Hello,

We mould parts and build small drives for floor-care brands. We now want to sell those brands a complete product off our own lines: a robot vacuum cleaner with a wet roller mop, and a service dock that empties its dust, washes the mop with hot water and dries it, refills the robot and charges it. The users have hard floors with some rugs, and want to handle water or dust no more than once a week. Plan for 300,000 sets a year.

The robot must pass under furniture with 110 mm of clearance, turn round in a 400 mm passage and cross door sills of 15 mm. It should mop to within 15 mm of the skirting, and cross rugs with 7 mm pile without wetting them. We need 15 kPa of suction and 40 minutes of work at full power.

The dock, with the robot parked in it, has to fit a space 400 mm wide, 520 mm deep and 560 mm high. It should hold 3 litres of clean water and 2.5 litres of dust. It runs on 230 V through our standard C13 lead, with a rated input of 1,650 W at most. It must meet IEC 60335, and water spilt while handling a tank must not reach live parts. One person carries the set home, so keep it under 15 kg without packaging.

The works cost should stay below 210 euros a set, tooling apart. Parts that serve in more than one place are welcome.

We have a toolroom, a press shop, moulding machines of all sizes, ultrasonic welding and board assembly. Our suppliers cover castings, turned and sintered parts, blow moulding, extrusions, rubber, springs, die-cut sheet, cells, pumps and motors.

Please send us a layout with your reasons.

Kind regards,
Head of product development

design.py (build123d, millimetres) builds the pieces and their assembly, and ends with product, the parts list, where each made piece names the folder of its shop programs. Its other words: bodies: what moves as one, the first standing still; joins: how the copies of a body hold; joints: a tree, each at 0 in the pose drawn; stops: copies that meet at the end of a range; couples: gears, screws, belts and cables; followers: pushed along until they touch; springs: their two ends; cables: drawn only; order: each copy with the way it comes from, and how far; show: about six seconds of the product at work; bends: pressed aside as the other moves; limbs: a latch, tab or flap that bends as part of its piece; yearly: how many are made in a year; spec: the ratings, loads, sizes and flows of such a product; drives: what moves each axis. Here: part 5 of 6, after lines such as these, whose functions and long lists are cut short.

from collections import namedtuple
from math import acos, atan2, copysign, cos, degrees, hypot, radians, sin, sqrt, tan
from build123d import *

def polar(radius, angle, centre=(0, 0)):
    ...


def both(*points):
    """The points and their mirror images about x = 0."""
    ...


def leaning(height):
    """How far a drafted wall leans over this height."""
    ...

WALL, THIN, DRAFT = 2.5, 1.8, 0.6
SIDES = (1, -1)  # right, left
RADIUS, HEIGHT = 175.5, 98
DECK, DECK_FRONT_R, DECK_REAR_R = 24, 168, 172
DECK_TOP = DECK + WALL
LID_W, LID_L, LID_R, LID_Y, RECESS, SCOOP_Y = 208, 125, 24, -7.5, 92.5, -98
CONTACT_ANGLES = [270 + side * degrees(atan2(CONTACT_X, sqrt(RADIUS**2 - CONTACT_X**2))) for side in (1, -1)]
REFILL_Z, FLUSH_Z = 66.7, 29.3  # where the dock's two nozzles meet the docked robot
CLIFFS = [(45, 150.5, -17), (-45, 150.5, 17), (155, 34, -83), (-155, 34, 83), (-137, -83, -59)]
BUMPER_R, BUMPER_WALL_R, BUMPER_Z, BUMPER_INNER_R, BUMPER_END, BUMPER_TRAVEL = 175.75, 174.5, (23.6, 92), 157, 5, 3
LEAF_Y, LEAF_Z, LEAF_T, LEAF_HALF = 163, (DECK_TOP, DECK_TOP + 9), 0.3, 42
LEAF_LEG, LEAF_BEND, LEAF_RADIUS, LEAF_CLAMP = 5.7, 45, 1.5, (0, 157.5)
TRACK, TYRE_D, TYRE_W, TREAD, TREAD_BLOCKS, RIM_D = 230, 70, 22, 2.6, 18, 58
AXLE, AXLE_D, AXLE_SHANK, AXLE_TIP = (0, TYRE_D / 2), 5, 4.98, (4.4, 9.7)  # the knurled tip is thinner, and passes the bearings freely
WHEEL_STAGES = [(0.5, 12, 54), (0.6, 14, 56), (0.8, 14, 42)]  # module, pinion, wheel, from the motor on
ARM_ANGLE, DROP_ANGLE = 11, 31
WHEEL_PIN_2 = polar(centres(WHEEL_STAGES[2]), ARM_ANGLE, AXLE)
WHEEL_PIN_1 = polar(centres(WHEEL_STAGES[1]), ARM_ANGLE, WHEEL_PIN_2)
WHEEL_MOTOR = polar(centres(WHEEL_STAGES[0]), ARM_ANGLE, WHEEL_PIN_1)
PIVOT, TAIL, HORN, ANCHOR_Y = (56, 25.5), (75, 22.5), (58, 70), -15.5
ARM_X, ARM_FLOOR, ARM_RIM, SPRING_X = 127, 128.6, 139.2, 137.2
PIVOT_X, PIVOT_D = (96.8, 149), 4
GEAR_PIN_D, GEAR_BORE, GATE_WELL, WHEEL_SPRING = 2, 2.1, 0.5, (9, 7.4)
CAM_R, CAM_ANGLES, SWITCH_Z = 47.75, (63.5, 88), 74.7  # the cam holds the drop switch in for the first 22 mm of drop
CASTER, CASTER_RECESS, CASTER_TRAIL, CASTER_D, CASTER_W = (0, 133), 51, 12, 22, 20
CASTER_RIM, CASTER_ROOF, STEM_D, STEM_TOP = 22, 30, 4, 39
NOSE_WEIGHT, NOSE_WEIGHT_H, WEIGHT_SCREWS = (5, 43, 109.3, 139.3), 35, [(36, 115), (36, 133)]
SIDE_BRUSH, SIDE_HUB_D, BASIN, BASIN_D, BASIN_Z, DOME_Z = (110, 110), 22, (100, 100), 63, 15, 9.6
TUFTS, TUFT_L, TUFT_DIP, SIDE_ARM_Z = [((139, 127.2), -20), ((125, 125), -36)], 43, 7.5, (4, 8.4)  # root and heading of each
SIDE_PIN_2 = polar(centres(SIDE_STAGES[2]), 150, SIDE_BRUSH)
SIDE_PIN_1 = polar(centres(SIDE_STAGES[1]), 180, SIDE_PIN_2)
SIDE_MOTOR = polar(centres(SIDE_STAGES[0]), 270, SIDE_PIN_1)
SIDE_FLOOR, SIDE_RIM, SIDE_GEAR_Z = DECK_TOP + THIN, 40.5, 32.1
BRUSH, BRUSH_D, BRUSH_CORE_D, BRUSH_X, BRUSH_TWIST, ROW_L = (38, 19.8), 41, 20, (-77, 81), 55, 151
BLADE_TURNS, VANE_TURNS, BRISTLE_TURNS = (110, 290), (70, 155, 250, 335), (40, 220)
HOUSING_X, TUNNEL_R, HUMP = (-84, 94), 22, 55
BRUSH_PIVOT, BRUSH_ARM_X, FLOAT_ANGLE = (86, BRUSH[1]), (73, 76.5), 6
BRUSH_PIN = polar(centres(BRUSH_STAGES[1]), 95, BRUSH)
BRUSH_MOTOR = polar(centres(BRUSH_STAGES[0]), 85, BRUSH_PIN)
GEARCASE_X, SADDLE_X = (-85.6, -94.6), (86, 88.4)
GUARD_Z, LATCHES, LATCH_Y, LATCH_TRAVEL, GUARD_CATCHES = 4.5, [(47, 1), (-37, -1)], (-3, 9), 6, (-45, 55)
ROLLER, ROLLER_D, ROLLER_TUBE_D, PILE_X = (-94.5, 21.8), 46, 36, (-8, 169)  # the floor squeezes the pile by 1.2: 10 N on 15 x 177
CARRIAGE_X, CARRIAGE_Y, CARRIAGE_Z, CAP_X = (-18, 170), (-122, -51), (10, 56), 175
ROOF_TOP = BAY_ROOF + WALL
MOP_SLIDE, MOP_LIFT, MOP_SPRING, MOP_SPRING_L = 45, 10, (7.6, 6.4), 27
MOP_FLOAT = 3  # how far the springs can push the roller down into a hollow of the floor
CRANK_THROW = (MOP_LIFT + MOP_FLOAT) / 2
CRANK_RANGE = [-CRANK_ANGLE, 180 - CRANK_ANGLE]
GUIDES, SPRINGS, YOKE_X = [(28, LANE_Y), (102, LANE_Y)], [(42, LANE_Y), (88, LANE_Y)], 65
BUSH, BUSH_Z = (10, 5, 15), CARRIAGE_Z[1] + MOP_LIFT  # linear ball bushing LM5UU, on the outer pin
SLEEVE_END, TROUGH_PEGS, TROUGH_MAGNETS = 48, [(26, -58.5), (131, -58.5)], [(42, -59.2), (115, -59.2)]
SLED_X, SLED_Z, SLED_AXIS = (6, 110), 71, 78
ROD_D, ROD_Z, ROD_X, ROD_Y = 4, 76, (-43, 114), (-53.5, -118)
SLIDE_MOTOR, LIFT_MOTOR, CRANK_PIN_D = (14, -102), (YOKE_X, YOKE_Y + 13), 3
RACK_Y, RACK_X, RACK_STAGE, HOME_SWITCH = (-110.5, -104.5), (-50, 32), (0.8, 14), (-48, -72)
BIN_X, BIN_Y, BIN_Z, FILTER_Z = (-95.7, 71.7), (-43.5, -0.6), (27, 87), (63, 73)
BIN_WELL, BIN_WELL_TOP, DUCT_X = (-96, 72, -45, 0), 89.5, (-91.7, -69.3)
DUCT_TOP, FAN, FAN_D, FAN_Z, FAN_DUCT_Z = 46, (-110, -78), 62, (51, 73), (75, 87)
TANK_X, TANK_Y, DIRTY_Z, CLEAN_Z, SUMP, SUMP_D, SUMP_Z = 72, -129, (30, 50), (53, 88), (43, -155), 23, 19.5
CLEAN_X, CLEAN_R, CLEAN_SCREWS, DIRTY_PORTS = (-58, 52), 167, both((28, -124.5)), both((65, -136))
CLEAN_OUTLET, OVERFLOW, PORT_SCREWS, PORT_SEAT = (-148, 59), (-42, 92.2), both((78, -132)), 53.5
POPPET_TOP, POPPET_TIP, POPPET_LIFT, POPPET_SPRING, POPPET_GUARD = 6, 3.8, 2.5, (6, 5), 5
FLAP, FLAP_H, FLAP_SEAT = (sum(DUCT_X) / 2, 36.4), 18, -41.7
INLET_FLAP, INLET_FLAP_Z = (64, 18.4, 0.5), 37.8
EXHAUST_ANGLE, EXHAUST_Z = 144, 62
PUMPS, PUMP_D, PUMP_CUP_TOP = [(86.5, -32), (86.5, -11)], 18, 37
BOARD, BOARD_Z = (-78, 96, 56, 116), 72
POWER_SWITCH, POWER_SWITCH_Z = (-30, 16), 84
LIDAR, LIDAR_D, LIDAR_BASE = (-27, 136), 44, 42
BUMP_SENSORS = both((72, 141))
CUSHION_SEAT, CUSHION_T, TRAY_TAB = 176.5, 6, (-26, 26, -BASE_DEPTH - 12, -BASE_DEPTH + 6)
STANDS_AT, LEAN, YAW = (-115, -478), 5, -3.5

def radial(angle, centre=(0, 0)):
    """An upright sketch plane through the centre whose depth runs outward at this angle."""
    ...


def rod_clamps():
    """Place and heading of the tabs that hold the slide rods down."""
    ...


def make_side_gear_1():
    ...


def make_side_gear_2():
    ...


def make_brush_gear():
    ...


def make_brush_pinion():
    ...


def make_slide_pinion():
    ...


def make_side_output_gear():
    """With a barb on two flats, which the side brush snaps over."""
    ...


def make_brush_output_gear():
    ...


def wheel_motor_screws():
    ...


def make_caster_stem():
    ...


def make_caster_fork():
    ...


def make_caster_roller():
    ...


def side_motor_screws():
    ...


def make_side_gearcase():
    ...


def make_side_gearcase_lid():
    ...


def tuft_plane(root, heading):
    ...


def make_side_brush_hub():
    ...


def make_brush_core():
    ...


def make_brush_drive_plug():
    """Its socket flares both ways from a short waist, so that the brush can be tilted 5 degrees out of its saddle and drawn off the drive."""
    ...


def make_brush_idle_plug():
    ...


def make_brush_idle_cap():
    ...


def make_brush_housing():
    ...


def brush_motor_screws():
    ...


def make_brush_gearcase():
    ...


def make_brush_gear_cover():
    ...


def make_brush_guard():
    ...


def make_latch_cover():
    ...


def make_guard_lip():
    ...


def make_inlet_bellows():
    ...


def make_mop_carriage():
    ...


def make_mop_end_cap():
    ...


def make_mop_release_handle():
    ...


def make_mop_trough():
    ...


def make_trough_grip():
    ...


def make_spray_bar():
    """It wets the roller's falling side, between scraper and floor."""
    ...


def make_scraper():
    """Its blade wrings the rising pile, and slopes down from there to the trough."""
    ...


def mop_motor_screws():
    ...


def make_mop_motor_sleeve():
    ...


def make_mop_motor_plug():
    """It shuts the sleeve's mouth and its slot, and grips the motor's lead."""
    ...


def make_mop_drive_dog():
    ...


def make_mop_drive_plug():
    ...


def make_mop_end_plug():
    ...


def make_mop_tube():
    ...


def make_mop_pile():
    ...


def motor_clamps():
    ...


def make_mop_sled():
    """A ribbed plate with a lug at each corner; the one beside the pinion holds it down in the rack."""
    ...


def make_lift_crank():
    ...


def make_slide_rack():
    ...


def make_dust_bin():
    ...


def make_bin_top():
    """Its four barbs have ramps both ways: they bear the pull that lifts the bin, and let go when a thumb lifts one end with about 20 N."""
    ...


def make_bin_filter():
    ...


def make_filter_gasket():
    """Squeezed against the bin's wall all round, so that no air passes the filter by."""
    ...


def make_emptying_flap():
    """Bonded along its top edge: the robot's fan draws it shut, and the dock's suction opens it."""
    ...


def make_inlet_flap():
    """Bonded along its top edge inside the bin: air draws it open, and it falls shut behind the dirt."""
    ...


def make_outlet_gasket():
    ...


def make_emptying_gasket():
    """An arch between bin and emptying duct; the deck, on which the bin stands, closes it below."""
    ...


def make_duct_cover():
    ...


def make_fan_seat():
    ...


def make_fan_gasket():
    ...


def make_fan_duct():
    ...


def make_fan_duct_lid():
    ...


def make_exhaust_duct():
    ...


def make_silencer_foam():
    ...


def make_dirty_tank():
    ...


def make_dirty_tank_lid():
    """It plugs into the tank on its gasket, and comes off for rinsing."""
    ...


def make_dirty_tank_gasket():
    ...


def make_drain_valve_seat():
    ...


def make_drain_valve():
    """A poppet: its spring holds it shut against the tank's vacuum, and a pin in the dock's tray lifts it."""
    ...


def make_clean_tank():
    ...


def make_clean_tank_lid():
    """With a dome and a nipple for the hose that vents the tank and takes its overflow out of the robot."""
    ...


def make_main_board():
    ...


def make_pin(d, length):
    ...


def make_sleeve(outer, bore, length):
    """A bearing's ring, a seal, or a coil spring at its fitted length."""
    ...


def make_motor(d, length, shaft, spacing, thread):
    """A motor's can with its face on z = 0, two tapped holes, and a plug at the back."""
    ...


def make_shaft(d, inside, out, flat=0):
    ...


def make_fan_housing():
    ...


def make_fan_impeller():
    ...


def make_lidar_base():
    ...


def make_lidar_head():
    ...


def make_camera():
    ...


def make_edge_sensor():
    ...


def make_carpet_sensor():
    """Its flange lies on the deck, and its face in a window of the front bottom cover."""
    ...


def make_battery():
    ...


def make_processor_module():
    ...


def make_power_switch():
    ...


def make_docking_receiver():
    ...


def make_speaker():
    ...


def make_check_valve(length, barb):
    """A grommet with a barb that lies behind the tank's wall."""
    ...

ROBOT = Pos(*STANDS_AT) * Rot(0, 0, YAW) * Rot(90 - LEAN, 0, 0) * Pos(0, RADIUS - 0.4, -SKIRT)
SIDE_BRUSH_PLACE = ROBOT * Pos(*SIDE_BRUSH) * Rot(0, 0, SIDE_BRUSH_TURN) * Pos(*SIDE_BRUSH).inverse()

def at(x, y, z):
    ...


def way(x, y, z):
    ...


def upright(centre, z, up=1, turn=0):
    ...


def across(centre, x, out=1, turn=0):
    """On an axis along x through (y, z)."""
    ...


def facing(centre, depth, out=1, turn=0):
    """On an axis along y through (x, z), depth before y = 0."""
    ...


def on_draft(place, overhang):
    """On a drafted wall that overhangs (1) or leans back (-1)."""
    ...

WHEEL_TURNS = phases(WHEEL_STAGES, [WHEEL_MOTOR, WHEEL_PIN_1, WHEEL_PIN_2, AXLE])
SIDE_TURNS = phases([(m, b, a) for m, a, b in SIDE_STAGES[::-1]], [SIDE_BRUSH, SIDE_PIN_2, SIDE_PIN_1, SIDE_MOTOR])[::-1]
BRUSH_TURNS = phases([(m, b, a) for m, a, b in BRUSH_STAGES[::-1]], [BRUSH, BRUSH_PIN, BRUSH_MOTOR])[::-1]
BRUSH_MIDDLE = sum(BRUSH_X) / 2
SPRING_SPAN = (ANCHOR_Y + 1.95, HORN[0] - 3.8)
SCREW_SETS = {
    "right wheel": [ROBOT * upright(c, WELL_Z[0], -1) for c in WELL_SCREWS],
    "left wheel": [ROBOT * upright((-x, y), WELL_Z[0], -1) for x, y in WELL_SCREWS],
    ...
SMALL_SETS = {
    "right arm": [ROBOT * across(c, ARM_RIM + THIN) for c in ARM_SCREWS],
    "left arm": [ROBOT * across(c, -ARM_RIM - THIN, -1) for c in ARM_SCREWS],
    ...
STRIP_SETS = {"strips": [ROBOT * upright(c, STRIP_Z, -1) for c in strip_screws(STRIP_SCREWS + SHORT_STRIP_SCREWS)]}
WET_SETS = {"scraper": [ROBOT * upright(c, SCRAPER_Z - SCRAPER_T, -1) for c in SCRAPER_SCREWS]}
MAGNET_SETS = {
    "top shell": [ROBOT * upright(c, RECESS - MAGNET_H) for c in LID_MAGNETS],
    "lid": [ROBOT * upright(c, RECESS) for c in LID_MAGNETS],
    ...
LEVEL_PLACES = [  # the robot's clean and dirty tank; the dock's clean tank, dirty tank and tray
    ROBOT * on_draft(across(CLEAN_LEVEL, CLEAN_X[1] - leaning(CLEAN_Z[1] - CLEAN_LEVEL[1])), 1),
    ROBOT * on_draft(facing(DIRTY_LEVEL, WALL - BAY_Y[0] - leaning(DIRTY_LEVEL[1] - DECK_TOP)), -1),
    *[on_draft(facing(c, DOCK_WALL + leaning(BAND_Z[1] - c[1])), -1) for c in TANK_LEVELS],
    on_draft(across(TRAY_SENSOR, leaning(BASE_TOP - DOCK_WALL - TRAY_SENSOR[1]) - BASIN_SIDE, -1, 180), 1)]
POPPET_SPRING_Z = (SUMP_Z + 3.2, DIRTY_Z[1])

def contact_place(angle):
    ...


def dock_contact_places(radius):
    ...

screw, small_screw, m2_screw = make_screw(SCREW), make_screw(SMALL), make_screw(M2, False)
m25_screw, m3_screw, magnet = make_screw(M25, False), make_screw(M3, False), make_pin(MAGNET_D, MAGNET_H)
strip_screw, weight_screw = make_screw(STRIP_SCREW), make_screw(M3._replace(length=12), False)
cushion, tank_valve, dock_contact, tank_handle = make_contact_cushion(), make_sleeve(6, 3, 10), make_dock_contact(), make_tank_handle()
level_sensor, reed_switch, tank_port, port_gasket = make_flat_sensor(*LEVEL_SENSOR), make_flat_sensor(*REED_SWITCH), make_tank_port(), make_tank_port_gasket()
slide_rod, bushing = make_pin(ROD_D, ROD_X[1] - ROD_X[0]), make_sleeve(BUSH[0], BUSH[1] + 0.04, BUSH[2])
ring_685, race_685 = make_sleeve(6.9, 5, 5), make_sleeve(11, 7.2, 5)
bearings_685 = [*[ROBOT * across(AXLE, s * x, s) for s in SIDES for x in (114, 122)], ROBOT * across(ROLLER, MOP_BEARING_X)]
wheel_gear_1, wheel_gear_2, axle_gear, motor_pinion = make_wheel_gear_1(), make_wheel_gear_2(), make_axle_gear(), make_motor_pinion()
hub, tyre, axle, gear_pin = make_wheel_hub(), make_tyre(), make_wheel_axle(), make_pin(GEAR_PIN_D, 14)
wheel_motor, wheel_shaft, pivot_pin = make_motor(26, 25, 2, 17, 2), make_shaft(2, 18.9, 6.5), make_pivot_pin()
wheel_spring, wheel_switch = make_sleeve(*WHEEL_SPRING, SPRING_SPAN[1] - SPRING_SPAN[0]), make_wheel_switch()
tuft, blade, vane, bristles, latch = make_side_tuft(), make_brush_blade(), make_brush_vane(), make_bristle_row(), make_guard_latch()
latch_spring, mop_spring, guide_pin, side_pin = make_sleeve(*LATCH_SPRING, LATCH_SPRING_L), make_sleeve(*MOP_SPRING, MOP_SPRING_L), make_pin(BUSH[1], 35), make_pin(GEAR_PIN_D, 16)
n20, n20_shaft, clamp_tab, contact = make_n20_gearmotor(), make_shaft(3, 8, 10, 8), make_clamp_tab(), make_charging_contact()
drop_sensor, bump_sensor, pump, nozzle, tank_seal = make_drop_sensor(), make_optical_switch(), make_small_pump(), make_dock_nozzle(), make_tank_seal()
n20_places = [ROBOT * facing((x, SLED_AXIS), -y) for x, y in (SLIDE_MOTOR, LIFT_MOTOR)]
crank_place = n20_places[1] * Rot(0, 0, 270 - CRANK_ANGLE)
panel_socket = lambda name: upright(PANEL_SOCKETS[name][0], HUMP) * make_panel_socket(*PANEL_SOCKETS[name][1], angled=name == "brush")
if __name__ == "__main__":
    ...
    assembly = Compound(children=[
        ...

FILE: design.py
        *[ROBOT * across(AXLE, s * (TRACK - TYRE_W) / 2, s) * hub for s in SIDES],  # Wheel hub
        *[ROBOT * across(AXLE, s * (TRACK - TYRE_W) / 2, s, 270) * tyre for s in SIDES],  # Tyre
        *[ROBOT * across(AXLE, s * (ARM_X + 8), s) * axle for s in SIDES],  # Wheel axle
        *[ROBOT * across(AXLE, s * (ARM_X + 0.05), s, WHEEL_TURNS[3]) * axle_gear for s in SIDES],  # Axle gear
        *[ROBOT * across(WHEEL_PIN_2, s * (ARM_RIM - 0.2), -s, WHEEL_TURNS[2]) * wheel_gear_2 for s in SIDES],  # Second wheel gear
        *[ROBOT * across(WHEEL_PIN_1, s * (ARM_FLOOR + 0.2), s, WHEEL_TURNS[1]) * wheel_gear_1 for s in SIDES],  # First wheel gear
        *[ROBOT * across(WHEEL_MOTOR, s * (ARM_FLOOR + 0.4), s) * motor_pinion for s in SIDES],  # Motor pinion
        *[ROBOT * across(WHEEL_MOTOR, s * ARM_X, s, ARM_ANGLE + 90) * wheel_motor for s in SIDES],  # Wheel motor
        *[ROBOT * across(WHEEL_MOTOR, s * ARM_X, s) * wheel_shaft for s in SIDES],  # Wheel motor rotor
        *[ROBOT * across(c, s * (ARM_X - 0.5), s) * gear_pin for s in SIDES for c in (WHEEL_PIN_1, WHEEL_PIN_2)],  # Wheel gear pin
        *[ROBOT * across(PIVOT, s * PIVOT_X[1], s) * pivot_pin for s in SIDES],  # Pivot pin
        *[ROBOT * facing((s * SPRING_X, HORN[1] - 0.5), -SPRING_SPAN[0], -1) * wheel_spring for s in SIDES],  # Suspension spring
        *[ROBOT * upright((s * SPRING_X, HORN[0]), SWITCH_Z) * wheel_switch for s in SIDES],  # Wheel drop switch
        *[place * ring_685 for place in bearings_685],  # Bearing 685 inner ring
        *[place * race_685 for place in bearings_685],  # Bearing 685 outer ring
        ROBOT * Pos(*CASTER) * make_caster_fork(),  # Caster fork-1
        ROBOT * across((CASTER[1] - CASTER_TRAIL, CASTER_D / 2), 0) * make_caster_roller(),  # Caster roller-1
        ROBOT * across((CASTER[1] - CASTER_TRAIL, CASTER_D / 2), -13) * make_pin(3, 26),  # Caster axle-1
        ROBOT * upright(CASTER, STEM_TOP) * make_caster_stem(),  # Caster stem-1
        ROBOT * make_side_gearcase(),  # Side gearcase-1
        ROBOT * make_side_gearcase_lid(),  # Side gearcase lid-1
        ROBOT * upright(SIDE_PIN_1, 40.3, -1, SIDE_TURNS[1]) * make_side_gear_1(),  # First side gear-1
        ROBOT * upright(SIDE_PIN_2, 36, -1, SIDE_TURNS[2]) * make_side_gear_2(),  # Second side gear-1
        ROBOT * upright(SIDE_BRUSH, SIDE_GEAR_Z, -1) * make_side_output_gear(),  # Side output gear-1
        ROBOT * upright(SIDE_MOTOR, SIDE_RIM + 0.3, -1, SIDE_TURNS[0]) * motor_pinion,  # Motor pinion-3
        ROBOT * upright(SIDE_MOTOR, SIDE_RIM + THIN, -1) * make_motor(21, 25, 2, 12, 2),  # Side brush motor-1
        ROBOT * upright(SIDE_MOTOR, SIDE_RIM + THIN, -1) * make_shaft(2, 18.9, 6),  # Side brush motor rotor-1
        *[ROBOT * upright(c, DECK_TOP) * side_pin for c in (SIDE_PIN_1, SIDE_PIN_2)],  # Side gear pin
        SIDE_BRUSH_PLACE * make_side_brush_hub(),  # Side brush hub-1
        *[SIDE_BRUSH_PLACE * tuft_plane(*root).location * tuft for root in TUFTS],  # Side brush tuft
        ROBOT * make_brush_housing(),  # Brush housing-1
        ROBOT * make_brush_gearcase(),  # Brush gearcase-1
        ROBOT * make_brush_gear_cover(),  # Brush gear cover-1
        ROBOT * across(BRUSH_MOTOR, HOUSING_X[0], -1) * make_motor(28, 40, 3.17, 16, 2.5),  # Brush motor-1
        ROBOT * across(BRUSH_MOTOR, HOUSING_X[0], -1) * make_shaft(3.17, 33.9, 10.2),  # Brush motor rotor-1
        ROBOT * across(BRUSH_MOTOR, GEARCASE_X[1] + 0.3, 1, BRUSH_TURNS[0]) * make_brush_pinion(),  # Brush pinion-1
        ROBOT * across(BRUSH_PIN, GEARCASE_X[1] + 0.2, 1, BRUSH_TURNS[1]) * make_brush_gear(),  # Brush gear-1
        ROBOT * across(BRUSH_PIN, GEARCASE_X[1] - 0.9) * make_pin(GEAR_PIN_D, 12),  # Brush gear pin-1
        ROBOT * across(BRUSH, GEARCASE_X[0] - 4.35) * make_brush_output_gear(),  # Brush output gear-1
        ROBOT * across(BRUSH, GEARCASE_X[0]) * make_sleeve(10.6, 8, 5),  # Bearing 688 inner ring-1
        ROBOT * across(BRUSH, GEARCASE_X[0]) * make_sleeve(16, 10.9, 5),  # Bearing 688 outer ring-1
        ROBOT * across(BRUSH, BRUSH_MIDDLE) * make_brush_core(),  # Brush core-1
        *[ROBOT * across(BRUSH, BRUSH_MIDDLE, 1, turn) * blade for turn in BLADE_TURNS],  # Brush blade
        *[ROBOT * across(BRUSH, BRUSH_MIDDLE, 1, turn) * vane for turn in VANE_TURNS],  # Brush vane
        *[ROBOT * across(BRUSH, BRUSH_MIDDLE, 1, turn) * bristles for turn in BRISTLE_TURNS],  # Bristle row
        ROBOT * across(BRUSH, BRUSH_X[0]) * make_brush_drive_plug(),  # Brush drive plug-1
        ROBOT * across(BRUSH, BRUSH_X[1], -1) * make_brush_idle_plug(),  # Brush idle plug-1
        ROBOT * across(BRUSH, BRUSH_X[1] - 8) * make_pin(3, 16),  # Brush idle pin-1
        ROBOT * across(BRUSH, BRUSH_X[1] + 2.7) * make_brush_idle_cap(),  # Brush idle cap-1
        ROBOT * across(BRUSH, BRUSH_X[1] + 2.9) * make_sleeve(4.3, 3, 3),  # Bearing 683 inner ring-1
        ROBOT * across(BRUSH, BRUSH_X[1] + 2.9) * make_sleeve(7, 4.6, 3),  # Bearing 683 outer ring-1
        ROBOT * make_brush_guard(),  # Brush guard-1
        ROBOT * make_guard_lip(),  # Guard lip-1
        *[ROBOT * Pos(x, 0) * latch for x, _ in LATCHES],  # Guard latch
        *[ROBOT * across((3, GUARD_Z + 4.3), x - s * 7, -s) * latch_spring for x, s in LATCHES],  # Latch spring
        ROBOT * make_latch_cover(),  # Latch cover-1
        ROBOT * make_inlet_bellows(),  # Inlet bellows-1
        ROBOT * make_mop_carriage(),  # Mop carriage-1
        ROBOT * make_mop_end_cap(),  # Mop end cap-1
        ROBOT * make_mop_release_handle(),  # Mop release handle-1
        ROBOT * make_mop_trough(),  # Mop trough-1
        ROBOT * make_trough_grip(),  # Trough grip-1
        ROBOT * make_spray_bar(),  # Spray bar-1
        ROBOT * make_scraper(),  # Scraper-1
        ROBOT * make_mop_motor_sleeve(),  # Mop motor sleeve-1
        ROBOT * make_mop_motor_plug(),  # Mop motor plug-1
        ROBOT * across(ROLLER, SLEEVE_END) * make_motor(25, 57, 4, 17, 3),  # Mop gearmotor-1
        ROBOT * across(ROLLER, SLEEVE_END) * make_shaft(4, 20, 16, 10),  # Mop gearmotor output-1
        ROBOT * across(ROLLER, SLEEVE_END + 2.5) * make_sleeve(8.04, 4, 2.5),  # Lip seal-1
        ROBOT * across(ROLLER, SLEEVE_END + 7) * make_mop_drive_dog(),  # Mop drive dog-1
        ROBOT * across(ROLLER, SLEEVE_END + 17, -1) * make_mop_drive_plug(),  # Mop drive plug-1
        ROBOT * across(ROLLER, PILE_X[1] - 16) * make_mop_end_plug(),  # Mop end plug-1
        ROBOT * across(ROLLER, CARRIAGE_X[1] + 3, -1) * make_pin(5, 16),  # Mop stub pin-1
        ROBOT * across(ROLLER, PILE_X[0]) * make_mop_tube(),  # Mop tube-1
        ROBOT * across(ROLLER, PILE_X[0]) * make_mop_pile(),  # Mop pile-1
        *[ROBOT * upright(c, 48) * guide_pin for c in GUIDES],  # Lift guide pin
        ROBOT * upright(GUIDES[1], BUSH_Z) * bushing,  # Linear bushing-1
        *[ROBOT * upright(c, CARRIAGE_Z[1]) * mop_spring for c in SPRINGS],  # Mop spring
        ROBOT * make_mop_sled(),  # Mop sled-1
        *[place * n20 for place in n20_places],  # Sled gearmotor
        n20_places[0] * Rot(0, 0, 270) * n20_shaft,  # Sled gearmotor output-1
        crank_place * n20_shaft,  # Sled gearmotor output-2
        n20_places[0] * Pos(0, 0, 2.5) * Rot(0, 0, 270) * make_slide_pinion(),  # Slide pinion-1
        crank_place * Pos(0, 0, 2.6) * make_lift_crank(),  # Lift crank-1
        crank_place * Pos(CRANK_THROW, 0, 4.9) * make_pin(CRANK_PIN_D, 11),  # Crank pin-1
        ROBOT * make_slide_rack(),  # Slide rack-1
        *[ROBOT * across((y, ROD_Z), ROD_X[0]) * slide_rod for y in ROD_Y],  # Slide rod
        *[ROBOT * upright((x, y), SLED_AXIS + 5, 1, turn) * clamp_tab for x, y, turn in motor_clamps()],  # Clamp tab
        *[ROBOT * upright((x, y), ROD_Z + ROD_D / 2, 1, turn) * clamp_tab for x, y, turn in rod_clamps()],  # Clamp tab
        ROBOT * upright(LEAF_CLAMP, LEAF_Z[1], 1, 90) * clamp_tab,  # Clamp tab-7
        ROBOT * upright(HOME_SWITCH, ROOF_TOP) * bump_sensor,  # Slide home switch-1
        ROBOT * make_dust_bin(),  # Dust bin-1
        ROBOT * make_bin_top(),  # Bin top-1
        ROBOT * make_bin_filter(),  # Bin filter-1
        ROBOT * make_filter_gasket(),  # Filter gasket-1
        ROBOT * facing(FLAP, -FLAP_SEAT) * make_emptying_flap(),  # Emptying flap-1
        ROBOT * on_draft(facing((0, INLET_FLAP_Z), THIN - BIN_Y[1] + leaning(BIN_Z[1] - INLET_FLAP_Z)), -1) * make_inlet_flap(),  # Inlet flap-1
        ROBOT * facing((0, 0), -BIN_WELL[2] - 2.25) * make_outlet_gasket(),  # Outlet gasket-1
        ROBOT * facing((0, 0), -BIN_WELL[2] - 2.65) * make_emptying_gasket(),  # Emptying gasket-1
        ROBOT * make_duct_cover(),  # Emptying duct cover-1
        ROBOT * upright(FAN, DUCT_TOP + 2) * make_fan_seat(),  # Fan seat-1
        ROBOT * make_fan_housing(),  # Suction fan-1
        ROBOT * upright(FAN, FAN_Z[0]) * make_fan_impeller(),  # Suction fan impeller-1
        ROBOT * upright(FAN, FAN_Z[1]) * make_fan_gasket(),  # Fan gasket-1
        ROBOT * make_fan_duct(),  # Fan duct-1
        ROBOT * make_fan_duct_lid(),  # Fan duct lid-1
        ROBOT * (radial(EXHAUST_ANGLE, FAN).offset(32) * Pos(-3, EXHAUST_Z)) * make_exhaust_duct(),  # Exhaust duct-1
        ROBOT * Plane((-167.5, -27, DECK_TOP), (0, 1, 0), (1, 0, 0)).location * make_silencer_foam(),  # Silencer foam-1
        ROBOT * make_dirty_tank(),  # Dirty water tank-1
        ROBOT * make_dirty_tank_lid(),  # Dirty tank lid-1
        ROBOT * make_dirty_tank_gasket(),  # Dirty tank gasket-1
        *[ROBOT * upright(c, PORT_SEAT, 1, degrees(atan2(y - c[1], x - c[0]))) * tank_port for c, (x, y) in zip(DIRTY_PORTS, PORT_SCREWS)],  # Tank port
        *[ROBOT * upright(c, PORT_SEAT, -1) * port_gasket for c in DIRTY_PORTS],  # Tank port gasket
        ROBOT * upright(SUMP, SUMP_Z) * make_drain_valve_seat(),  # Drain valve seat-1
        ROBOT * upright(SUMP, SUMP_Z) * make_drain_valve(),  # Drain valve-1
        ROBOT * upright(SUMP, POPPET_SPRING_Z[0]) * make_sleeve(*POPPET_SPRING, POPPET_SPRING_Z[1] - POPPET_SPRING_Z[0]),  # Drain valve spring-1
        ROBOT * facing((0, FLUSH_Z), RADIUS - 9.5) * make_check_valve(9, 6.2),  # Flush valve-1
        ROBOT * make_clean_tank(),  # Clean water tank-1
        ROBOT * make_clean_tank_lid(),  # Clean tank lid-1
        ROBOT * facing((0, REFILL_Z), CLEAN_R - 4) * make_check_valve(8.6, 1.7),  # Refill valve-1
        ROBOT * upright(PUMPS[0], DECK_TOP) * pump,  # Water pump-1
        ROBOT * upright(PUMPS[1], DECK_TOP) * pump,  # Air pump-1
        ROBOT * make_battery(),  # Battery-1
        ROBOT * Pos(0, 0, BOARD_Z) * make_main_board(),  # Main board-1
        ROBOT * make_processor_module(),  # Processor module-1
        ROBOT * upright(POWER_SWITCH, POWER_SWITCH_Z) * make_power_switch(),  # Power switch-1
        ROBOT * panel_socket("battery"),  # Battery socket-1
        ROBOT * panel_socket("brush"),  # Brush socket-1
        ROBOT * make_docking_receiver(),  # Docking receiver-1
        *[place * level_sensor for place in LEVEL_PLACES],  # Level sensor
        ROBOT * make_lidar_base(),  # Lidar base-1
        ROBOT * upright(LIDAR, LIDAR_BASE) * make_lidar_head(),  # Lidar head-1
        ROBOT * make_camera(),  # Camera-1
        ROBOT * make_edge_sensor(),  # Edge sensor-1
        ROBOT * make_speaker(),  # Speaker-1
        *[ROBOT * upright((x, y), 0, 1, turn) * drop_sensor for x, y, turn in CLIFFS],  # Drop sensor
        ROBOT * make_carpet_sensor(),  # Carpet sensor-1
        *[ROBOT * upright((x, y), 32, 1, copysign(25, -x)) * bump_sensor for x, y in BUMP_SENSORS],  # Bumper switch
        *[ROBOT * contact_place(angle) * contact for angle in CONTACT_ANGLES],  # Charging contact
        *[place * Rot(0, 180, 0) * dock_contact for place in dock_contact_places(CUSHION_SEAT - CUSHION_T)],  # Dock contact
        *[place * cushion for place in dock_contact_places(CUSHION_SEAT - CUSHION_T)],  # Contact cushion
        *[place * magnet for places in MAGNET_SETS.values() for place in places],  # Magnet
        *[place * screw for places in SCREW_SETS.values() for place in places],  # Screw
        *[place * small_screw for places in SMALL_SETS.values() for place in places],  # Small screw
        *[place * strip_screw for place in STRIP_SETS["strips"]],  # Strip screw
        *[place * small_screw for place in WET_SETS["scraper"]],  # Scraper screw
        *[ROBOT * upright(c, DECK, -1) * weight_screw for c in WEIGHT_SCREWS],  # Weight screw
        *[ROBOT * across(c, s * ARM_FLOOR, s) * m2_screw for s in SIDES for c in wheel_motor_screws()],  # Motor screw M2
        *[ROBOT * upright(c, SIDE_RIM, -1) * m2_screw for c in side_motor_screws()],  # Motor screw M2
        *[ROBOT * across(c, GEARCASE_X[0], -1) * m25_screw for c in brush_motor_screws()],  # Brush motor screw
        *[ROBOT * across(c, SLEEVE_END + 2) * m3_screw for c in mop_motor_screws()],  # Mop motor screw
    ])


# ---------------------------------------------------------------- product
UP, DOWN, AHEAD, BEHIND, RIGHT, LEFT = (way(*v) for v in ((0, 0, 1), (0, 0, -1), (0, 1, 0), (0, -1, 0), (1, 0, 0), (-1, 0, 0)))
ABOVE, BELOW, FRONT, BACK = [0, 0, 1], [0, 0, -1], [0, -1, 0], [0, 1, 0]  # of the dock
HANDS = [("right", 1, 1), ("left", -1, 2)]  # name, sign of x, copy number
BLUE = "#3d62dc plastic"
WHITE, GREY, DARK, BLACK, NATURAL = "#f3f3f5 plastic", "#c9cbd0 plastic", "#2b2c30 plastic", "#17181a plastic", "#ece8dc plastic"


def copies(name, *numbers):
    return [f"{name}-{n}" for n in numbers]


def ones(*names, number=1):
    return [f"{name}-{number}" for name in names]


def members(name, sets, keys):
    owners = [key for key, places in sets.items() for _ in places]
    return copies(name, *[k for k, key in enumerate(owners, 1) if key in keys])


def screws(*keys):
    return members("Screw", SCREW_SETS, keys) + members("Small screw", SMALL_SETS, keys) + members("Strip screw", STRIP_SETS, keys) + members("Scraper screw", WET_SETS, keys)


def magnets(*keys):
    return members("Magnet", MAGNET_SETS, keys)


def bearing(size, number=1):
    return [f"Bearing {size} inner ring-{number}", f"Bearing {size} outer ring-{number}"]


def made(material, finish, *names, **words):
    return {name: {"folder": name.lower().replace(" ", "_"), "material": material, "finish": finish, **words} for name in names}


def unit(bought, finish, **grams):
    """A bought unit: its parts by name, with their masses."""
    return {name.replace("_", " "): {"bought": bought, "finish": finish, "grams": mass} for name, mass in grams.items()}


def motor(name, moving, bought, grams, spacing, thread, pitch):
    tapped = [{"male": False, "d": thread, "pitch": pitch, "from": [x, y, 0], "to": [x, y, -4]} for x, y in both((spacing / 2, 0))]
    return {name: {"bought": bought, "finish": "zinc steel", "grams": grams, "threads": tapped},
            f"{name} {moving}": {"bought": bought, "finish": "steel"}}


def put(names, towards=None, travel=40, **words):
    step = {"put": [names if "-" in names or "@" in names else names + "-1"] if isinstance(names, str) else names}
    return {**step, **({"from": towards, "travel": travel} if towards else {}), **words}


def fit(name, steps, towards=None, travel=40, **words):
    """A group that is built aside, and the step that brings it in."""
    return [{"group": name, "steps": steps}, put("@" + name, towards, travel, **words)]


def moves(*legs):
    return [[length * v for v in towards] for towards, length in legs]


def hinge(name, on, point, axis, **words):
    return {"name": name, "type": "hinge", "on": on, "moves": name, "at": at(*point), "axis": axis, **words}


def slide(name, on, point, axis, travel, **words):
    return {"name": name, "type": "slide", "on": on, "moves": name, "at": at(*point), "axis": axis, "range": travel, **words}


def train(stages, joints, gears):
    """The couples of a spur train; joints and gears are listed from the motor on."""
    return [{"follows": joints[k], "drive": joints[k + 1], "ratio": -stage[2] / stage[1], "between": gears[k:k + 2]} for k, stage in enumerate(stages)][::-1]


def wheel_module(hand, side, n):
    """Bodies, joints and the rest of one wheel with its arm."""
    Hand, out, inward = hand.title(), way(side, 0, 0), way(-side, 0, 0)
    arm, cover, housing = ones(f"{Hand} wheel arm", f"{Hand} arm cover", f"{Hand} wheel housing")
    hub, tyre, axle, last, second, first, pinion, can, rotor, pivot, spring, switch = ones(
        "Wheel hub", "Tyre", "Wheel axle", "Axle gear", "Second wheel gear", "First wheel gear", "Motor pinion", "Wheel motor", "Wheel motor rotor",
        "Pivot pin", "Suspension spring", "Wheel drop switch", number=n)
    pins, motor_screws = (copies(name, 2 * n - 1, 2 * n) for name in ("Wheel gear pin", "Motor screw M2"))
    inner, outer = bearing(685, 2 * n - 1), bearing(685, 2 * n)
    shafts = [f"{hand} {name}" for name in ("rotor", "first gear", "second gear", "wheel")]
    swing = f"{hand} suspension"
    arm_steps = [put(arm), put(inner, inward), put(outer, out), put([can, rotor], inward), put(motor_screws, out), put(pinion, out), put(pins, out),
                 put(first, out), put(last, out), put(axle, out), put(second, out), put(cover, out), put(screws(f"{hand} arm"), out),
                 *fit(f"{hand} tyred hub", [put(hub), put(tyre, out)], inward)]
    return {
        "fixed": [housing, pivot, spring, switch, *screws(f"{hand} wheel")],
        "bodies": {swing: [arm, cover, can, *pins, *motor_screws, inner[1], outer[1], *screws(f"{hand} arm")], shafts[0]: [rotor, pinion],
                   shafts[1]: [first], shafts[2]: [second], shafts[3]: [hub, tyre, axle, last, inner[0], outer[0]]},
        "joins": [[tyre, hub, "overmould"], [switch, housing, "glue"], [pivot, housing, "press"], [pinion, rotor, "press"],
                  *[[part, axle, "press"] for part in (hub, last)], *[[part, arm, "press"] for part in (*pins, inner[1], outer[1])]],
        "joints": [hinge(swing, "robot", (side * ARM_X, *PIVOT), RIGHT, range=[0, DROP_ANGLE], holds_by="load"),
                   *[hinge(name, swing, (side * ARM_X, *c), LEFT) for name, c in zip(shafts, (WHEEL_MOTOR, WHEEL_PIN_1, WHEEL_PIN_2, AXLE))]],
        "stops": [{"joint": swing, "at": angle, "between": [arm, housing]} for angle in (0, DROP_ANGLE)],
        "couples": train(WHEEL_STAGES, shafts, [pinion, first, second, last]),
        "springs": [{"copy": spring, "from": ["robot", at(side * SPRING_X, SPRING_SPAN[0], HORN[1] - 0.5)], "to": [swing, at(side * SPRING_X, SPRING_SPAN[1], HORN[1] - 0.5)]}],
        "drives": [{"joint": shafts[3], "by": [can, rotor], "rated": 0.35, "peak": 1.0, "speed": 490}],
        "order": [*fit(f"{hand} wheel module", [put(housing), put(switch, DOWN, 60), put(spring, DOWN, 60), *fit(f"{hand} arm", arm_steps, DOWN, 70), put(pivot, out, 60)], DOWN, 70),
                  put(screws(f"{hand} wheel"), DOWN)],
    }


def of_wheels(word):
    return [entry for module in WHEELS for entry in module[word]]


def cable(d, finish, *points):
    """Points are (x, y, z) on the robot, or (x, y, z, body); those of the body "dock" are in its frame."""
    bodies = [p[3] if len(p) > 3 else "robot" for p in points]
    spots = [Vector(p[:3] if body == "dock" else at(*p[:3])) for p, body in zip(points, bodies)]
    legs = [(b - a).normalized() for a, b in zip(spots, spots[1:])]
    heads = [(a + b).normalized() for a, b in zip(legs[:1] + legs, legs + legs[-1:])]
    return {"d": d, "finish": finish, "through": [[body, list(spot), list(head)] for body, spot, head in zip(bodies, spots, heads)]}


WHEELS = [wheel_module(*hand) for hand in HANDS]
SIDE_SHAFTS, BRUSH_SHAFTS = ["side rotor", "first side gear", "second side gear", "side brush"], ["brush rotor", "brush gear", "main brush"]
BRUSH_ROWS = copies("Brush blade", 1, 2) + copies("Brush vane", 1, 2, 3, 4) + copies("Bristle row", 1, 2)
DROP_SENSORS, ROD_TABS = copies("Drop sensor", 1, 2, 3, 4, 5), copies("Clamp tab", 3, 4, 5, 6)
WALL_UNIT_COPIES = ones("Dock water pump", "Drain pump", "Dosing pump", "Solenoid valve", "Water heater", "Power supply", "Dock board")

PIECES = {
    **made("PC-ABS V0", WHITE, "Dock tower", "Front panel", "Upper band", "Back cover"),
    **made("PC-ABS V0", GREY, "Dock base", "Bay liner", "Bag box", "Bag door"),
    **made("ABS", WHITE, "Dock ramp", "Right tank lid", "Left tank lid", "Tank handle", "Solution tank", "Solution tank lid", "Dirty water tank", "Dirty tank lid", "Drain valve seat"),
    **made("ABS", GREY, "Dock clean water tank", "Dock dirty water tank", "Dust duct", "Dust duct cap", "Mop carriage", "Mop end cap",
           "Mop trough", "Mop motor sleeve", "Mop tube", "Spray bar", "Clean water tank", "Clean tank lid", "Tank port", "Bin top"),

    **made("ABS", DARK, "Brush housing", "Brush gearcase", "Brush gear cover", "Brush guard", "Latch cover", "Brush core", "Brush drive plug", "Brush idle plug", "Brush idle cap", "Mop drive plug",
           "Mop end plug", "Emptying duct cover", "Fan duct", "Fan duct lid"),
    **made("ABS", BLACK, "Rear block", "Guide bar", "Bumper strip", "Short bumper strip"),
    **made("ABS", BLUE, "Mop release handle", "Trough grip"),
    **made("PC-ABS", DARK, "Chassis", "Front bottom cover", "Rear bottom cover", "Right wheel housing", "Left wheel housing"),
    **made("PA6-GF30", DARK, "Right wheel arm", "Left wheel arm", "Right arm cover", "Left arm cover", "Side gearcase", "Side gearcase lid"),
    **made("PC-ABS", WHITE, "Top shell", "Bin lid", "Bumper"),
    **made("PC", GREY, "Button"),
    **made("PC", BLACK, "Camera window", "Edge sensor window"),
    **made("PC", "clear", "Dust bin"),
    **made("PP", BLACK, "Wash tray"),
    **made("PP", BLUE, "Side brush hub"),
    **made("PA6", DARK, "Wheel hub", "Caster fork", "Clamp tab"),
    **made("acetal (POM)", NATURAL, "Axle gear", "First wheel gear", "Second wheel gear", "Motor pinion", "First side gear", "Second side gear", "Side output gear", "Brush pinion", "Brush gear",
           "Brush output gear", "Slide pinion", "Slide rack", "Lift crank", "Mop drive dog", "Mop sled"),
    **made("acetal (POM)", DARK, "Guard latch", "Caster roller"),
    **made("TPU", "#77797d plastic", "Tyre", "Drain valve"),
    **made("TPE", BLUE, "Brush blade"),
    **made("TPE", "black rubber", "Brush vane", "Guard lip"),
    **made("rubber EPDM", "black rubber", "Inlet bellows", "Dust port seal", "Emptying flap", "Inlet flap", "Exhaust duct"),
    **made("silicone", "black rubber", "Tank seal", "Dock nozzle", "Mop motor plug", "Dirty tank gasket"),
    **made("foam", "black rubber", "Duct gasket", "Suction motor gasket", "Outlet gasket", "Fan seat", "Fan gasket", "Silencer foam", "Filter gasket", "Bag door gasket",
           "Contact cushion", "Emptying gasket", "Tank port gasket"),
    **made("felt", "#dfe3ea felt", "Mop pile"),  # microfibre pile on a backing
    **made("mild steel S235", "zinc steel", "Nose weight", threads=[{"male": False, "d": 3, "pitch": 0.5, "from": [*c, CASTER_ROOF + WALL], "to": [*c, CASTER_ROOF + WALL + 6]}
                                                                  for c in WEIGHT_SCREWS]),
    **made("cold-heading steel C10C", "zinc steel", "Wheel axle", "Caster stem", "Pivot pin"),
    **made("stainless steel 304", "stainless steel", "Scraper", "Mop spring", "Latch spring", "Drain valve spring"),
    **made("spring steel", "spring steel", "Suspension spring"),
    **made("stainless spring steel 301", "stainless steel", "Bumper spring", flexible=True),
    **made("phosphor bronze", "nickel", "Charging contact", "Dock contact"),
    **made("FR4", "green", "Main board", "Dock board"),
    "Screw": {"bought": "TAPPING 2.9x9.5", "finish": "blackened steel"}, "Small screw": {"bought": "TAPPING 2.2x6.5", "finish": "blackened steel"},
    "Strip screw": {"bought": "TAPPING 2.2x9.5", "finish": "blackened steel"}, "Weight screw": {"bought": "ISO7045 M3x12"}, "Magnet": {"bought": "MAGNET 6x3"},
    "Motor screw M2": {"bought": "ISO7045 M2x4"}, "Brush motor screw": {"bought": "ISO7045 M2.5x5"},
    **{name: {"bought": size, "material": "stainless steel 304", "finish": "stainless steel"} for name, size in (
        ("Scraper screw", "TAPPING 2.2x6.5"), ("Mop motor screw", "ISO7045 M3x5"))},
    **{name: {"bought": f"ISO2338 {size}"} for name, size in (
        ("Wheel gear pin", "2x14"), ("Side gear pin", "2x16"), ("Brush gear pin", "2x12"))},
    **{name: {"bought": f"stainless pin {size}, knurled where it is pressed in", "material": "stainless steel 304", "finish": "stainless steel"} for name, size in (
        ("Caster axle", "3 x 26"), ("Brush idle pin", "3 x 16"), ("Mop stub pin", "5 x 16"), ("Crank pin", "3 x 11"))},
    **{f"Bearing {size} {ring} ring": {"bought": f"BEARING {size}"} for size in (683, 685, 688) for ring in ("inner", "outer")},  # with rubber seals, and stainless in the mop
    **unit("ground stainless shaft 4 h6 x 157", "stainless steel", Slide_rod=15),
    "Lift guide pin": {"bought": "hardened and ground stainless shaft 5 g6 x 35", "material": "stainless steel 420", "finish": "stainless steel"},
    **unit("sealed stainless linear ball bushing LM5UU 5 x 10 x 15", "stainless steel", Linear_bushing=4),
    **motor("Wheel motor", "rotor", "DC motor 26 mm 14.4 V 6 W 4400 rpm with Hall encoder and knurled shaft", 58, 17, 2, 0.4),
    **motor("Side brush motor", "rotor", "DC motor 21 mm 14.4 V 2 W 4500 rpm with knurled shaft", 27, 12, 2, 0.4),
    **motor("Brush motor", "rotor", "DC motor 385 14.4 V 15 W 8200 rpm with knurled shaft", 76, 16, 2.5, 0.45),
    **motor("Mop gearmotor", "output", "gear motor 25 mm 14.4 V 8 W 34:1 200 rpm with encoder", 98, 17, 3, 0.5),
    **unit("gear motor N20 12 V 1 W 298:1 50 rpm with encoder", "brass", Sled_gearmotor=9, Sled_gearmotor_output=1),
    **unit("brushless blower motor 14.4 V 60 W 18 kPa with driver", BLACK, Suction_fan=165, Suction_fan_impeller=25),
    **unit("dToF lidar 5 V 1.5 W with motor", BLACK, Lidar_base=28, Lidar_head=18),
    **unit("camera module with structured light 5 V 1 W", BLACK, Camera=24),
    **unit("line laser edge sensor 5 V 0.3 W", BLACK, Edge_sensor=12),
    **unit("infrared drop sensor 3.3 V", BLACK, Drop_sensor=3),
    **unit("ultrasonic carpet sensor 3.3 V", BLACK, Carpet_sensor=3),
    **unit("reflective optical switch 3.3 V", BLACK, Bumper_switch=1.5, Slide_home_switch=1.5),
    **unit("microswitch 3.3 V", BLACK, Wheel_drop_switch=1),
    **unit("slide switch 30 V 0.3 A", BLACK, Power_switch=1),
    **unit("reed switch in a flat case", BLACK, Reed_switch=0.6),
    **unit("capacitive level sensor 3.3 V, potted", BLACK, Level_sensor=0.8),
    **unit("infrared docking module 3.3 V with two 38 kHz receivers and an emitter", BLACK, Docking_receiver=2),
    **unit("infrared beacon module 3.3 V with two shaded emitters and a 38 kHz receiver", BLACK, Docking_beacon=2),
    **unit("processor module 5 V 2 W: quad-core ARM, 1 GB RAM, 8 GB flash, camera port", "green", Processor_module=14),
    **unit("snap-in 3-pole battery socket 15 A with leads", NATURAL, Battery_socket=4),
    **unit("snap-in angled 2-pole socket 5 A with leads", NATURAL, Brush_socket=2),
    **unit("loudspeaker 8 ohm 2 W in its box", BLACK, Speaker=16),
    **unit("lithium-ion pack 4S2P 18650 14.4 V 6400 mAh with protection and thermistor", "#2a62b8 plastic", Battery=420),
    **unit("diaphragm pump 12 V 2 W", GREY, Water_pump=32),
    **unit("diaphragm vacuum pump 12 V 2 W for wet air, with a relief valve at 5 kPa", GREY, Air_pump=32),
    "Refill valve": {"bought": "duckbill check valve in a grommet for a hole of 8", "material": "silicone", "finish": "black rubber"},
    # The air pump draws 5 kPa at most, so only the dock's pump opens this one
    "Flush valve": {"bought": "spring-loaded check valve that opens at 20 kPa, in a grommet for a hole of 8", "material": "silicone", "finish": "black rubber"},
    "Lead grommet": {"bought": "cable grommet for a hole of 4", "material": "rubber EPDM", "finish": "black rubber"},
    **unit("self-closing tank valve 6 x 10, which opens when it is seated", NATURAL, Tank_valve=0.5),
    "Lip seal": {"bought": "shaft seal 4 x 8 x 2.5 NBR", "material": "rubber NBR", "finish": "black rubber"},
    "Side brush tuft": {"bought": "nylon bristle tuft 2.4 x 43", "material": "PA6", "finish": BLACK, "grams": 0.3, "flexible": True},
    "Bristle row": {"bought": "nylon strip brush 151 with studs", "material": "PA6", "finish": "#55575c plastic", "grams": 3, "flexible": True},
    **unit("pleated E11 filter 163 x 39 x 10", "white paper", Bin_filter=14),
    **unit("dust bag 3 l with collar", "white paper", Dust_bag=32),
    **unit("vacuum motor 230 V 650 W with thermal fuse", "zinc steel", Dock_suction_motor=820),
    **unit("fan 20 V with PTC heater 35 W", BLACK, Drying_fan=95),
    **unit("diaphragm water pump 20 V 6 W", GREY, Dock_water_pump=85),
    **unit("diaphragm drain pump 20 V 8 W", GREY, Drain_pump=95),
    **unit("peristaltic pump 20 V 2 W", GREY, Dosing_pump=45),
    **unit("twin 2/2 solenoid valve 20 V 2 x 3 W for hot water, normally closed", BLACK, Solenoid_valve=70),
    **unit("flow heater 230 V 1500 W with thermistor, thermostat and thermal fuse", GREY, Water_heater=130),
    **unit("enclosed power supply 230 V to 20 V 5 A with fuse and two 10 A relays", BLACK, Power_supply=240),
    **unit("snap-in mains inlet IEC C14 with fuse 10 A", BLACK, Mains_inlet=12),
}

BODIES = {
    "dock": ["Dock tower-1"],
    "robot": [*ones("Chassis", "Front bottom cover", "Rear bottom cover", "Top shell", "Button", "Nose weight", "Bumper spring", "Side gearcase",
                    "Side gearcase lid", "Side brush motor", "Inlet bellows", "Slide rack", "Slide home switch",
                    "Outlet gasket", "Emptying gasket", "Emptying duct cover", "Fan seat", "Suction fan", "Fan gasket", "Fan duct", "Fan duct lid",
                    "Exhaust duct", "Silencer foam", "Processor module", "Power switch", "Battery socket", "Brush socket", "Docking receiver", "Clean water tank",
                    "Clean tank lid", "Refill valve", "Water pump", "Air pump", "Battery", "Main board", "Lidar base", "Camera", "Edge sensor", "Speaker", "Carpet sensor"),
              *of_wheels("fixed"), *DROP_SENSORS, *ROD_TABS, *copies("Side gear pin", 1, 2), *copies("Motor screw M2", 5, 6), *copies("Bumper switch", 1, 2),
              *[copy for name in ("Charging contact", "Weight screw", "Slide rod", "Tank port", "Tank port gasket", "Level sensor") for copy in copies(name, 1, 2)],
              *magnets("top shell"),
              *screws("side gearbox", "duct", "lidar", "board", "camera", "top shell", "front cover", "rear cover", "rods", "fan duct", "tank ports", "clean tank", "bump sensors", "bumper spring",
                      "processor"),
              "Clamp tab-7"],
    **WHEELS[0]["bodies"], **WHEELS[1]["bodies"],
    "bumper": [*ones("Bumper", "Bumper strip", "Short bumper strip", "Camera window", "Edge sensor window"), *screws("strips")],
    "caster": ones("Caster fork", "Caster axle", "Caster stem"),
    "caster roller": ["Caster roller-1"],
    "side rotor": ["Side brush motor rotor-1", "Motor pinion-3"], "first side gear": ["First side gear-1"], "second side gear": ["Second side gear-1"],
    "side brush": [*ones("Side output gear", "Side brush hub"), *copies("Side brush tuft", 1, 2)],
    "brush float": [*ones("Brush housing", "Brush gearcase", "Brush gear cover", "Brush motor", "Brush gear pin", "Brush idle cap", "Brush guard", "Guard lip", "Latch cover",
                          "Bearing 688 outer ring", "Bearing 683 outer ring"), *copies("Brush motor screw", 1, 2), *copies("Latch spring", 1, 2)],
    "brush rotor": ones("Brush motor rotor", "Brush pinion"), "brush gear": ["Brush gear-1"],
    "main brush": [*ones("Brush core", "Brush output gear", "Brush drive plug", "Brush idle plug", "Brush idle pin", "Bearing 688 inner ring", "Bearing 683 inner ring"), *BRUSH_ROWS],
    "right latch": ["Guard latch-1"], "left latch": ["Guard latch-2"],
    "mop slide": ["Mop sled-1", *copies("Sled gearmotor", 1, 2), *copies("Clamp tab", 1, 2), *copies("Mop spring", 1, 2), "Linear bushing-1", *screws("sled motors")],
    "slide pinion": ["Sled gearmotor output-1", "Slide pinion-1"], "lift crank": ["Sled gearmotor output-2", "Lift crank-1", "Crank pin-1"],
    "mop lift": [*ones("Mop carriage", "Mop end cap", "Mop release handle", "Mop trough", "Trough grip", "Spray bar", "Scraper", "Mop motor sleeve", "Mop gearmotor", "Lip seal",
                       "Mop motor plug", "Mop stub pin"), "Bearing 685 inner ring-5", *copies("Lift guide pin", 1, 2), *copies("Mop motor screw", 1, 2), *screws("scraper"),
                 *magnets("carriage", "trough")],
    "mop roller": [*ones("Mop tube", "Mop pile", "Mop drive plug", "Mop end plug", "Mop drive dog", "Mop gearmotor output"), "Bearing 685 outer ring-5"],
    "lid": ["Bin lid-1", *magnets("lid")], "bin": ones("Dust bin", "Bin top", "Bin filter", "Filter gasket", "Emptying flap", "Inlet flap"),
    "dirty tank": ones("Dirty water tank", "Dirty tank lid", "Dirty tank gasket", "Drain valve seat", "Drain valve spring", "Flush valve"), "drain valve": ["Drain valve-1"],
    "fan": ["Suction fan impeller-1"], "lidar": ["Lidar head-1"],
}


def joins(kind, *pairs):
    """Each entry is a host followed by what is joined to it."""
    copy = lambda name: name if "-" in name else name + "-1"
    return [[copy(guest), copy(host), kind] for host, *guests in pairs for guest in guests]


JOINS = [
    *of_wheels("joins"),
    *joins("press", ("Chassis", "Slide rack"), ("Caster fork", "Caster axle", "Caster stem"),
           *[(half, "Side gear pin-1", "Side gear pin-2") for half in ("Side gearcase", "Side gearcase lid")],
           ("Brush gear cover", "Brush gear pin"), ("Side brush motor rotor", "Motor pinion-3"),
           ("Side brush hub", "Side brush tuft-1", "Side brush tuft-2"),  # each tuft is anchored by a wire staple
           ("Brush gearcase", "Brush gear pin", "Bearing 688 outer ring"), ("Brush motor rotor", "Brush pinion"), ("Brush idle plug", "Brush idle pin"),
           ("Brush idle pin", "Bearing 683 inner ring"), ("Brush idle cap", "Bearing 683 outer ring"),
           ("Mop carriage", "Lift guide pin-1", "Lift guide pin-2"), ("Mop end cap", "Mop stub pin"), ("Mop end plug", "Bearing 685 outer ring-5"),
           ("Mop sled", "Linear bushing"), ("Mop motor sleeve", "Lip seal", "Mop motor plug"),
           ("Mop gearmotor output", "Mop drive dog"), ("Sled gearmotor output-1", "Slide pinion"), ("Lift crank", "Sled gearmotor output-2", "Crank pin"),
           ("Dirty water tank", "Flush valve", "Dirty tank gasket"), ("Dirty tank lid", "Dirty tank gasket"), ("Clean water tank", "Refill valve"), ("Suction fan", "Exhaust duct"), ("Upper band", "Tank seal-1", "Tank seal-2", "Lead grommet"),
           ("Rear block", "Dock nozzle-1", "Dock nozzle-2"), ("Bay liner", "Dust port seal"), ("Bag box", "Bag door gasket", "Tank seal-3")),
    # ultrasonic welds
    *joins("weld", ("Brush gearcase", "Brush housing", "Brush gear cover"), ("Brush guard", "Latch cover"), ("Mop carriage", "Spray bar", "Mop motor sleeve"),
           ("Mop end cap", "Mop release handle"), ("Mop trough", "Trough grip"), ("Dirty water tank", "Drain valve seat"),
           ("Clean water tank", "Clean tank lid"), ("Fan duct", "Fan duct lid"), ("Dust duct", "Dust duct cap"), ("Rear block", "Guide bar"),
           ("Right tank lid", "Tank handle-1"), ("Left tank lid", "Tank handle-2")),
    # Foams, sensors, pumps and the speaker sit on double-sided tape; the brush's rows are pegged into its core and bonded
    *joins("glue", ("Bumper", "Camera window", "Edge sensor window"), ("Top shell", "Button", "Charging contact-1", "Charging contact-2", "Docking receiver", *magnets("top shell")),
           ("Bin lid", *magnets("lid")), ("Mop carriage", *magnets("carriage")), ("Mop trough", *magnets("trough")), ("Bag box", "Reed switch-2", *magnets("bag box")),
           ("Front panel", *magnets("front panel", "panel key")), *[(f"Contact cushion-{n}", "Rear block", f"Dock contact-{n}") for n in (1, 2)],
           ("Rear block", "Docking beacon"), ("Upper band", "Level sensor-3", "Level sensor-4", "Reed switch-1"), ("Dock base", "Level sensor-5"),
           ("Clean water tank", "Level sensor-1"), *[(f"Tank port-{n}", f"Tank port gasket-{n}") for n in (1, 2)],
           ("Chassis", "Inlet bellows", "Speaker", "Silencer foam", "Water pump", "Air pump", "Slide home switch", "Power switch", "Level sensor-2", "Carpet sensor", *DROP_SENSORS),
           ("Right wheel housing", "Edge sensor"), ("Brush core", *BRUSH_ROWS, "Brush drive plug", "Brush idle plug"), ("Brush guard", "Guard lip"),
           ("Mop tube", "Mop pile", "Mop drive plug", "Mop end plug"), ("Dust bin", "Emptying flap", "Inlet flap"), ("Bin filter", "Filter gasket"), ("Fan duct", "Outlet gasket"),
           ("Suction fan", "Fan seat", "Fan gasket"), ("Emptying duct cover", "Fan seat", "Emptying gasket"), ("Dust duct", "Duct gasket"), ("Dock suction motor", "Suction motor gasket"),
           ("Bag door", "Bag door gasket"), ("Dock clean water tank", "Tank valve-1"), ("Solution tank", "Tank valve-2"), ("Dock dirty water tank", *magnets("dock dirty tank"))),
    *joins("snap", ("Brush housing", "Brush guard"), ("Mop carriage", "Mop end cap"), ("Side output gear", "Side brush hub"), ("Dust bin", "Bin top"), ("Back cover", "Mains inlet"),
           ("Chassis", "Battery socket", "Brush socket"), ("Dock clean water tank", "Right tank lid"), ("Dock dirty water tank", "Left tank lid")),
    *joins("magnet", *zip(magnets("bag box", "carriage"), magnets("front panel", "trough"))),
    *joins("rests", ("Dock base", "Wash tray", "Dock ramp"), ("Bag box", "Solution tank"), ("Solution tank", "Solution tank lid"),
           ("Upper band", "Dock clean water tank", "Dock dirty water tank")),
]

JOINTS = [
    {"name": "floor", "type": "turn-slide", "on": "dock", "moves": "robot", "at": at(0, -155, 20.4), "axis": [*polar(1, YAW - 90), 0], "about": LEFT,
     "range": {"slide": [0, 800], "turn": [0, 90 - LEAN]}, "loose": True, "after": {"floor.slide": 400}},
    *of_wheels("joints"),
    slide("bumper", "robot", (0, BUMPER_R, BUMPER_Z[0]), BEHIND, [0, BUMPER_TRAVEL]),
    hinge("caster", "robot", (*CASTER, CASTER_ROOF), UP),
    hinge("caster roller", "caster", (0, CASTER[1] - CASTER_TRAIL, CASTER_D / 2), LEFT),
    *[hinge(name, "robot", (*c, SIDE_FLOOR), UP) for name, c in zip(SIDE_SHAFTS, (SIDE_MOTOR, SIDE_PIN_1, SIDE_PIN_2, SIDE_BRUSH))],
    hinge("brush float", "robot", (0, *BRUSH_PIVOT), LEFT, range=[0, FLOAT_ANGLE]),
    *[hinge(name, "brush float", (GEARCASE_X[0], *c), RIGHT) for name, c in zip(BRUSH_SHAFTS, (BRUSH_MOTOR, BRUSH_PIN, BRUSH))],
    *[slide(f"{hand} latch", "brush float", (x, 3, GUARD_Z + 4), way(-side, 0, 0), [0, LATCH_TRAVEL]) for (hand, _, _), (x, side) in zip(HANDS, LATCHES)],
    slide("mop slide", "robot", (YOKE_X, ROD_Y[0], ROD_Z), RIGHT, [-MOP_SLIDE, 0]),
    hinge("slide pinion", "mop slide", (*SLIDE_MOTOR, SLED_AXIS), AHEAD),
    hinge("lift crank", "mop slide", (*LIFT_MOTOR, SLED_AXIS), AHEAD, range=CRANK_RANGE),
    slide("mop lift", "mop slide", (*GUIDES[1], SLED_Z), UP, [-MOP_FLOAT, MOP_LIFT]),
    hinge("mop roller", "mop lift", (SLEEVE_END, *ROLLER), RIGHT),
    slide("lid", "robot", (0, LID_Y, RECESS), UP, [0, 120], loose=True, holds_by=[magnets("lid")[0], magnets("top shell")[0]]),
    slide("bin", "robot", (sum(BIN_X) / 2, sum(BIN_Y) / 2, DECK_TOP), UP, [0, 75], comes_out=True, after={"lid": 120}, holds_by="hand"),  # its weight and seals keep it in
    slide("dirty tank", "robot", (0, TANK_Y, DIRTY_Z[0]), BEHIND, [0, 60], comes_out=True, after={"tank catch": 4}, holds_by=ones("Dirty water tank", "Chassis")),
    slide("drain valve", "dirty tank", (*SUMP, SUMP_Z), UP, [0, POPPET_LIFT]),
    hinge("fan", "robot", (*FAN, FAN_Z[0]), UP),
    hinge("lidar", "robot", (*LIDAR, LIDAR_BASE), UP),
]

SIDE_GEARBOX = [put("Side gearcase"), put(copies("Side gear pin", 1, 2), UP), put("Side output gear", UP), put("Second side gear-1", UP), put("First side gear-1", UP),
                *fit("side motor", [put("Side gearcase lid"), put(ones("Side brush motor", "Side brush motor rotor"), UP), put(copies("Motor screw M2", 5, 6), DOWN),
                                    put("Motor pinion-3", DOWN)], UP)]
BRUSH_ROLL = [put("Brush core"), put("Brush drive plug", LEFT), put("Brush idle plug", RIGHT), put("Brush idle pin", RIGHT),
              *fit("idle end", [put("Brush idle cap"), put(bearing(683), LEFT)], RIGHT),
              *[put(row, way(0, *polar(1, turn))) for row, turn in zip(BRUSH_ROWS, BLADE_TURNS + VANE_TURNS + BRISTLE_TURNS)]]
BRUSH_GEARBOX = [put("Brush gearcase"), put(bearing(688), LEFT), put(ones("Brush motor", "Brush motor rotor"), RIGHT), put(copies("Brush motor screw", 1, 2), LEFT),
                 put("Brush pinion", LEFT), put("Brush gear pin", LEFT), put("Brush output gear", LEFT), put("Brush gear", LEFT), put("Brush gear cover", LEFT)]
